We need a tool magazine insert for our dental milling machine. It's the replaceable block that keeps 16 burs upright where the spindle can take them and put them back. Labs wear out one or two a year per machine, so plan on 5,000 a year. I'd like it to cost us under €5 each, with the tooling spread over the first two years.

The machine side is fixed. The opening is 41.4 mm square (±0.05) with R4.7 corners and plain upright walls. The insert goes in from below, and a holder then screws on underneath, 10.2 mm below the top surface. The holder takes the downward push and leaves room for the burs, but nothing above stops the insert from lifting. The positions are 4 x 4 at 10 mm pitch, centred in the opening. After fitting, the machine drills each one right through from above with its own 2.8 mm drill, so the holes sit on its own coordinates. The burs have plain 3 mm h6 shanks, are 35 to 40 mm long and go in cutting end first.

Each bur should need between 2 and 12 N to pull out, wet or dry, and pulling one must not bring the insert up with it. A lab technician has to be able to press the insert in with two thumbs, so 150 N at most, and the top should end up flush within 0.3 mm. It lives in coolant with additives and abrasive dust, at 10 to 60 °C. The top has to brush clean, and chips shouldn't collect inside the insert.

# The design

**A 3 mm shank in a 2.8 mm hole**

The machine drills 2.8 mm and the shank is 3 mm, so the wall of each hole must stretch by 0.2/2.8, or 7%, at every tool change and spring back. A rigid plastic plate would need a separate elastic bush at each position: 16 more pieces to make and fit, against a €5 aim. One elastic block does both jobs.

Foam is soft enough but grips too little. With a tenth of the stiffness of solid rubber it holds a tenth of the force, under 1 N where 2 N is needed, and dust lodges in its cut cells. I choose solid nitrile rubber (NBR), which stands up to oily coolant additives where EPDM swells, and which covers 10 to 60 °C.

**How much rubber should hold a bur**

Hardness and grip length set the pull-out force. At 70 Shore A the modulus is about 5.5 MPa. Treating the rubber round a hole as a tube of 1.4 mm inner and 3.8 mm outer radius, a 0.1 mm radial stretch gives 5.5 x 0.1 / (1.4 x 1.81) = 0.22 MPa. Over a 3 mm shank and 5 mm of length that is 0.22 x π x 3 x 5 = 10 N of squeeze. With friction of 0.3 wet and 0.9 dry, the bur holds with 3 to 9 N.

Gripping over the full 10 mm would double this to 18 N dry, above the 12 N limit. So each position has a wide socket from below, 5 mm deep, which leaves a 5 mm collar above it after drilling (4.8 mm at the four middle positions, where the top is dished). The socket is 4.7 mm wide at its mouth and 4.3 mm at its floor, so it stays clear of the shank.

Hardness has little room either way. A 60 Shore A grade, at about 3.6 MPa, reaches 2 N wet at best. An 80 Shore A grade, at about 9 MPa, reaches 15 N dry.

**Leaving the drill something to cut**

The sockets are blind. The drill enters a plain face and cuts about 4 mm of solid rubber before it meets a small pilot in the socket floor, 2.2 mm across and 1 mm deep. The pilot is 0.3 mm smaller than the drill all round, so the drill removes it if it lies within 0.3 mm of centre. Moulding the finished holes would save the user a step, but rubber shrinks by about 2%, and the holes would then follow the moulding instead of the machine.

**Staying in a plain square opening**

With no ledge above, friction on the rim has to resist the pull. The side is 42 mm, 0.6 mm over the opening. Rubber of this size can be moulded to ±0.25 mm, so the interference runs from 0.3 to 0.9 mm. At a side of 41.7 mm it would reach zero at the loosest fit. The R5 corners share their centres with the opening's R4.7 corners, so the squeeze is the same all round.

The gripping part of the rim has no draft. One degree over 10 mm would take 0.35 mm off the width, more than the whole interference at the loosest fit. Instead, 8 mm of the rim is parallel, and the last 2 mm toward the leading face tapers at 15 degrees. That face is 40.9 mm wide and enters the opening before the squeeze begins.

**Soft enough for two thumbs**

A block without relief is too stiff. At 0.9 mm interference it is strained 2.1% both ways, so the wall pressure is 2 x 5.5 x 0.021 = 0.23 MPa. Over a 159 mm perimeter and 8 mm of height that is about 300 N, or 270 N to push in at a friction of 0.9. The sockets remove only about 8% of the volume, which does not bring it down to 150 N.

So I cut 24 slots between the sockets, 8.5 mm deep. What remains is 16 tubes of 7.5 mm diameter, tied by nine crosses of 1.8 mm diagonal ribs. I estimate that this brings the push down to about 130 N at the tightest fit.

The outer tubes would stop 0.15 mm short of the 2.1 mm rim, a gap too thin for a mould blade 8.5 mm tall. A 7.3 mm wide web therefore joins each one to the rim, the four corner tubes are squared off to the same width, and the edge slots between the webs are 2.7 mm wide. The thinnest upright wall is 1.4 mm, at the socket mouths.

**Closed face up**

Slots right through would be simpler to cut, but chips would fall into them. A 1.5 mm skin closes them, and that face goes on top. It also ties the tubes together on their grid.

The opening squeezes the rim below this skin, so the top bows upward: by an estimated 0.28 mm at the nominal fit and 0.43 mm at the tightest. A flat face would miss the 0.3 mm allowed. The closed face is therefore moulded with a shallow dish, 0.28 mm deep, which leaves 1.2 mm of skin in the middle.

**One moulding, one simple tool**

Cutting 24 blind slots and 16 stepped sockets into soft sheet is slow work on every piece, so the insert is moulded. Over two years there are 10,000 pieces, and every €10,000 of tooling adds €1 to each. That favours a compression mould over an injection mould with its runners and gates. A 10 minute cycle takes 5,000 x 10 / 60 = 830 press hours a year from one cavity, which one press can cover.

The tool has three plates. The cavity plate forms the rim and the closed face. The core plate carries 24 blades with 1 degree of draft. The pin plate carries 16 turned pins with 2 degrees. Dowels centre the cores on the rim. The tool parts on the edge of the open face, so flash stays off the gripping surface. Each pin's shoulder forms the end of its tube, 0.1 mm proud of the open face. That makes the insert 10.1 mm thick overall, nominally within the 10.2 mm above the holder. The parallel rim comes out without draft because the rubber gives.

**Fitting**

There are no bought parts and nothing is assembled at the factory: the moulding is deflashed, inspected and bagged. The user empties the magazine, takes off the holder, pushes the old insert down and out, wipes the opening dry, and presses the new one up, closed face first, until it is flush. The holder goes back on, the machine drills the 16 holes, and the user clears the crumbs and loads the burs.

**Check against the brief**

- **16 positions at 10 mm pitch, drilled in place:** met; every position has a solid floor. Squeezing the rim moves the outer sockets inward, the corner ones by an estimated 0.5 mm at the tightest fit. A trace of the pilot may then stay in the last millimetre of those holes, so the pilot must shrink to 2.8 - 2 x 0.5 = 1.8 mm.
- **2 to 12 N per bur:** missed at the worst friction, otherwise to be tested. The estimate is 3 to 9 N. Coolant that brings friction below 0.21 would drop it under 2 N in the middle, where the dish takes 5% off the collars; at 0.1, the worst case taken for the rim below, only 1 N is left. A hole that drills undersize would raise it, as would the rim's squeeze on the drilled holes, which is still to be worked out. The 150 N push also caps the dry hold, at 9 x 150/130 = 10.4 N. Dry friction may therefore be at most 0.95 x 10.4/2 = 4.9 times the wet one, not nine, so the compound must be picked by friction tests in the actual coolant.
- **Insert stays down when a bur is pulled:** missed in the worst case. At equal friction the rim holds more than four times as much as one bur even at the loosest fit. But if the rim is soaked and the bur is dry or stuck, a loose rim, squeezed with an estimated 48 N, holds only 5 N at a friction of 0.1, against 9 N for the bur. The insert is therefore fitted dry, but coolant can still creep in. This is the price of relying on friction alone. Enough extra squeeze would break the 150 N limit, so I ask the buyer: may the holder be cut back round the opening, to clamp a thin flange moulded round the open face? The plain walls and the holder leave it no room now.
- **150 N to press in:** missed at the hard end of the usual ±5 Shore A, otherwise to be tested; estimate 130 N at the tightest fit, dry, without the lip that the top edge needs. At 75 Shore A, about 7 MPa, that becomes 130 x 7/5.5 = 165 N, so batches must stay below about 73, and lower with the lip.
- **Flush within 0.3 mm:** missed by the thinnest mouldings, otherwise to be tested. With the dish, the estimate is 0.43 - 0.28 = 0.15 mm out of flat at the tightest fit. At the loosest, a third of the squeeze bows the top by 0.14 mm, which leaves 0.28 - 0.14 = 0.14 mm of dish. The insert can also settle 0.1 mm onto the holder, which makes 0.25 mm at nominal thickness. Across the parting line, ISO 3302-1 M1 allows at least ±0.15 mm more, which makes 0.4 mm. The thickness must go up to 10.2 mm, to share the spread both ways, and be held closer by sorting. The first mouldings must show whether the top bows as estimated.
- **Brushes clean, no chips inside:** met for the slots, which are closed on top, but missed for the drilled holes: while a bur is out, chips can fall into its socket. The buyer must say whether the holder is open below, so that they drop out. The lead-in also leaves a groove up to about 0.5 mm wide round the edge, which will hold some dust. A thin lip on the top edge must close it; what it adds to the push has to be tested.
- **Coolant and 10 to 60 °C:** served by the choice of NBR; to be tested in the actual coolant. A life of six to twelve months in abrasive dust is not shown: losing a third of the squeeze to wear or slackening leaves 2 N wet, so bur and rim must be measured again after ageing and repeated tool changes.
- **5,000 a year:** met, with 830 press hours of the 1,900 or so in a one-shift year.
- **Under €5:** not costed. The single piece, the compression tool and leaving the holes to the machine all serve it. But a sixth of a press hour per piece uses up €5 at €30 an hour, before rubber and tooling, so quotes must also cover a tool with more cavities.

The model below has neither the lip nor the flange. The lip, the pilot, the thickness, the compound and its ageing, the rim's squeeze on the drilled holes, the quotes, the flatness of the first mouldings and the buyer's answers about the flange and the open holder hold up its release.

design.py (build123d, millimetres) builds the pieces and their assembly, and ends with product, the parts list, where each made piece names the folder of its shop programs. Its other words: bodies: what moves as one, the first standing still; order: each copy with the way it comes from, and how far; part_of: the larger machine; yearly: how many are made in a year; spec: the ratings, loads, sizes and flows of such a product.

FILE: design.py
"""Rubber tool magazine insert for 16 dental burs, as sold: the milling machine drills it after fitting."""
from math import radians, sqrt, tan

from build123d import *


MATERIAL = "rubber NBR"  # 70 Shore A

# Block: it is pushed up into the magazine's opening, closed face on top, until that face is flush.
SIDE = 42  # +-0.25, ISO 3302-1 M1
CORNER_R = 5
THICKNESS = 10
LEAD_IN = 2  # length of the chamfer round the closed face
LEAD_IN_ANGLE = 15
DISH_DEPTH = 0.28  # in the middle of the closed face, which the squeeze bows up by about as much
DISH_R = 715  # the dish ends 0.5 short of the edge
OPENING = 41.4  # +-0.05, with upright walls that follow the rim all round

# Socket tubes
COUNT = 4  # in a row
PITCH = 10
SPAN = (COUNT - 1) * PITCH
TUBE_D = 7.5
RING_H = 0.1  # each tube ends on its core pin's shoulder, just proud of the face

# Sockets: a 2.8 drill pierces each floor from the closed face; that hole grips a 3 mm h6 bur shank.
MOUTH_D = 4.7
BORE_DEPTH = 5
PILOT_D = 2.2
PILOT_DEPTH = 6
SOCKET_DRAFT = 2

# Relief slots: they keep the walls thin and soften the block; ribs and skin keep the tubes on their grid.
RIM = 2.1  # wall at the end of an edge slot
RIB = 1.8  # diagonal ribs from tube to tube
WEB = 7.3  # ties an outer tube to the rim
SLOT_R = 0.5
SLOT_END_R = 0.8  # corners at the rim
SLOT_DRAFT = 1
SKIN = 1.5  # closes the slots; the dish thins it
FLOOR_R = 0.25  # at the foot of slots and sockets


def reach(corner):
    """How far a corner lies from the middle, toward the nearest side."""
    return max(abs(corner.X), abs(corner.Y))


def block():
    """The outer body: a parallel rim, then the lead-in."""
    with BuildPart() as body:
        with BuildSketch():
            RectangleRounded(SIDE, SIDE, CORNER_R)
        extrude(amount=LEAD_IN - THICKNESS)
        extrude(body.faces().sort_by(Axis.Z)[0], amount=LEAD_IN, taper=LEAD_IN_ANGLE)
    return body.part


def socket():
    """The room of one socket: a bore, a flat step and a blind pilot."""
    slope = tan(radians(SOCKET_DRAFT))
    with BuildPart() as room:
        with BuildSketch(Plane.XZ) as half:
            Polygon(
                (0, RING_H),
                (0, -PILOT_DEPTH),
                (PILOT_D / 2 - slope * (PILOT_DEPTH - BORE_DEPTH), -PILOT_DEPTH),
                (PILOT_D / 2, -BORE_DEPTH),
                (MOUTH_D / 2 - slope * (BORE_DEPTH + RING_H), -BORE_DEPTH),
                (MOUTH_D / 2, RING_H),
                align=None,
            )
            fillet([level.sort_by(Axis.X)[-1] for level in half.vertices().group_by(Axis.Y)[:2]], FLOOR_R)
        revolve(axis=Axis.Z)
    return room.part


def make_insert():
    """The open face lies on z = 0, the closed face below it."""
    centres = GridLocations(PITCH, PITCH, COUNT, COUNT).locations
    body, socket_room = block(), socket()
    with BuildPart() as insert:
        add(body)

        # Relief slots: what tubes, rib crosses, webs and corner blocks leave free inside the rim
        with BuildSketch() as slots:
            RectangleRounded(SIDE - 2 * RIM, SIDE - 2 * RIM, CORNER_R - RIM)
            with Locations(centres):
                Circle(TUBE_D / 2, mode=Mode.SUBTRACT)
            with GridLocations(PITCH, PITCH, COUNT - 1, COUNT - 1):
                for angle in (45, -45):
                    Rectangle(PITCH * sqrt(2), RIB, rotation=angle, mode=Mode.SUBTRACT)
            with PolarLocations(SPAN / 2, 4), GridLocations(0, PITCH, 1, COUNT):
                Rectangle(PITCH, WEB, align=(Align.MIN, Align.CENTER), mode=Mode.SUBTRACT)
            with GridLocations(SPAN, SPAN, 2, 2):
                Rectangle(WEB, WEB, mode=Mode.SUBTRACT)
            fillet(slots.vertices().filter_by(lambda v: reach(v) < SIDE / 2 - RIM - SLOT_END_R), SLOT_R)
            fillet(slots.vertices().group_by(reach)[-1], SLOT_END_R)
        extrude(amount=SKIN - THICKNESS, taper=SLOT_DRAFT, mode=Mode.SUBTRACT)
        fillet(insert.edges(Select.LAST).group_by(Axis.Z)[0], FLOOR_R)

        # Mouth rings
        with BuildSketch(), Locations(centres):
            Circle(TUBE_D / 2)
        extrude(amount=RING_H)

        # Stepped, blind sockets
        with Locations(centres):
            add(socket_room, mode=Mode.SUBTRACT)

        # Dish in the closed face
        with Locations((0, 0, DISH_DEPTH - THICKNESS - DISH_R)):
            Sphere(DISH_R, mode=Mode.SUBTRACT)
    return insert.part


if __name__ == "__main__":
    standing = Location((0, 0, SIDE / 2), (90, 0, 0))
    assembly = Compound(children=[
        standing * make_insert(),  # Insert-1
    ])

product = {
    "name": "Tool magazine insert, 16 positions",
    "yearly": 5000,
    "part_of": "dental milling machine",
    "pieces": {"Insert": {"folder": "insert", "material": MATERIAL, "finish": "black rubber"}},
    "bodies": {"insert": ["Insert-1"]},
    "order": [{"put": ["Insert-1"]}],
    "spec": {
        "size": [SIDE, THICKNESS + RING_H, SIDE],
        "grams": 15,
        "mates": [
            ["Insert-1", f"magazine opening {OPENING} x {OPENING}"],
            ["Insert-1", "bur shank 3 h6, after drilling 2.8 in place"],  # the user's machine makes these holes
        ],
        "loads": [{"on": "Insert-1", "newtons": 130, "way": [0, 1, 0]}],  # two thumbs press the tightest one in, dry
    },
}
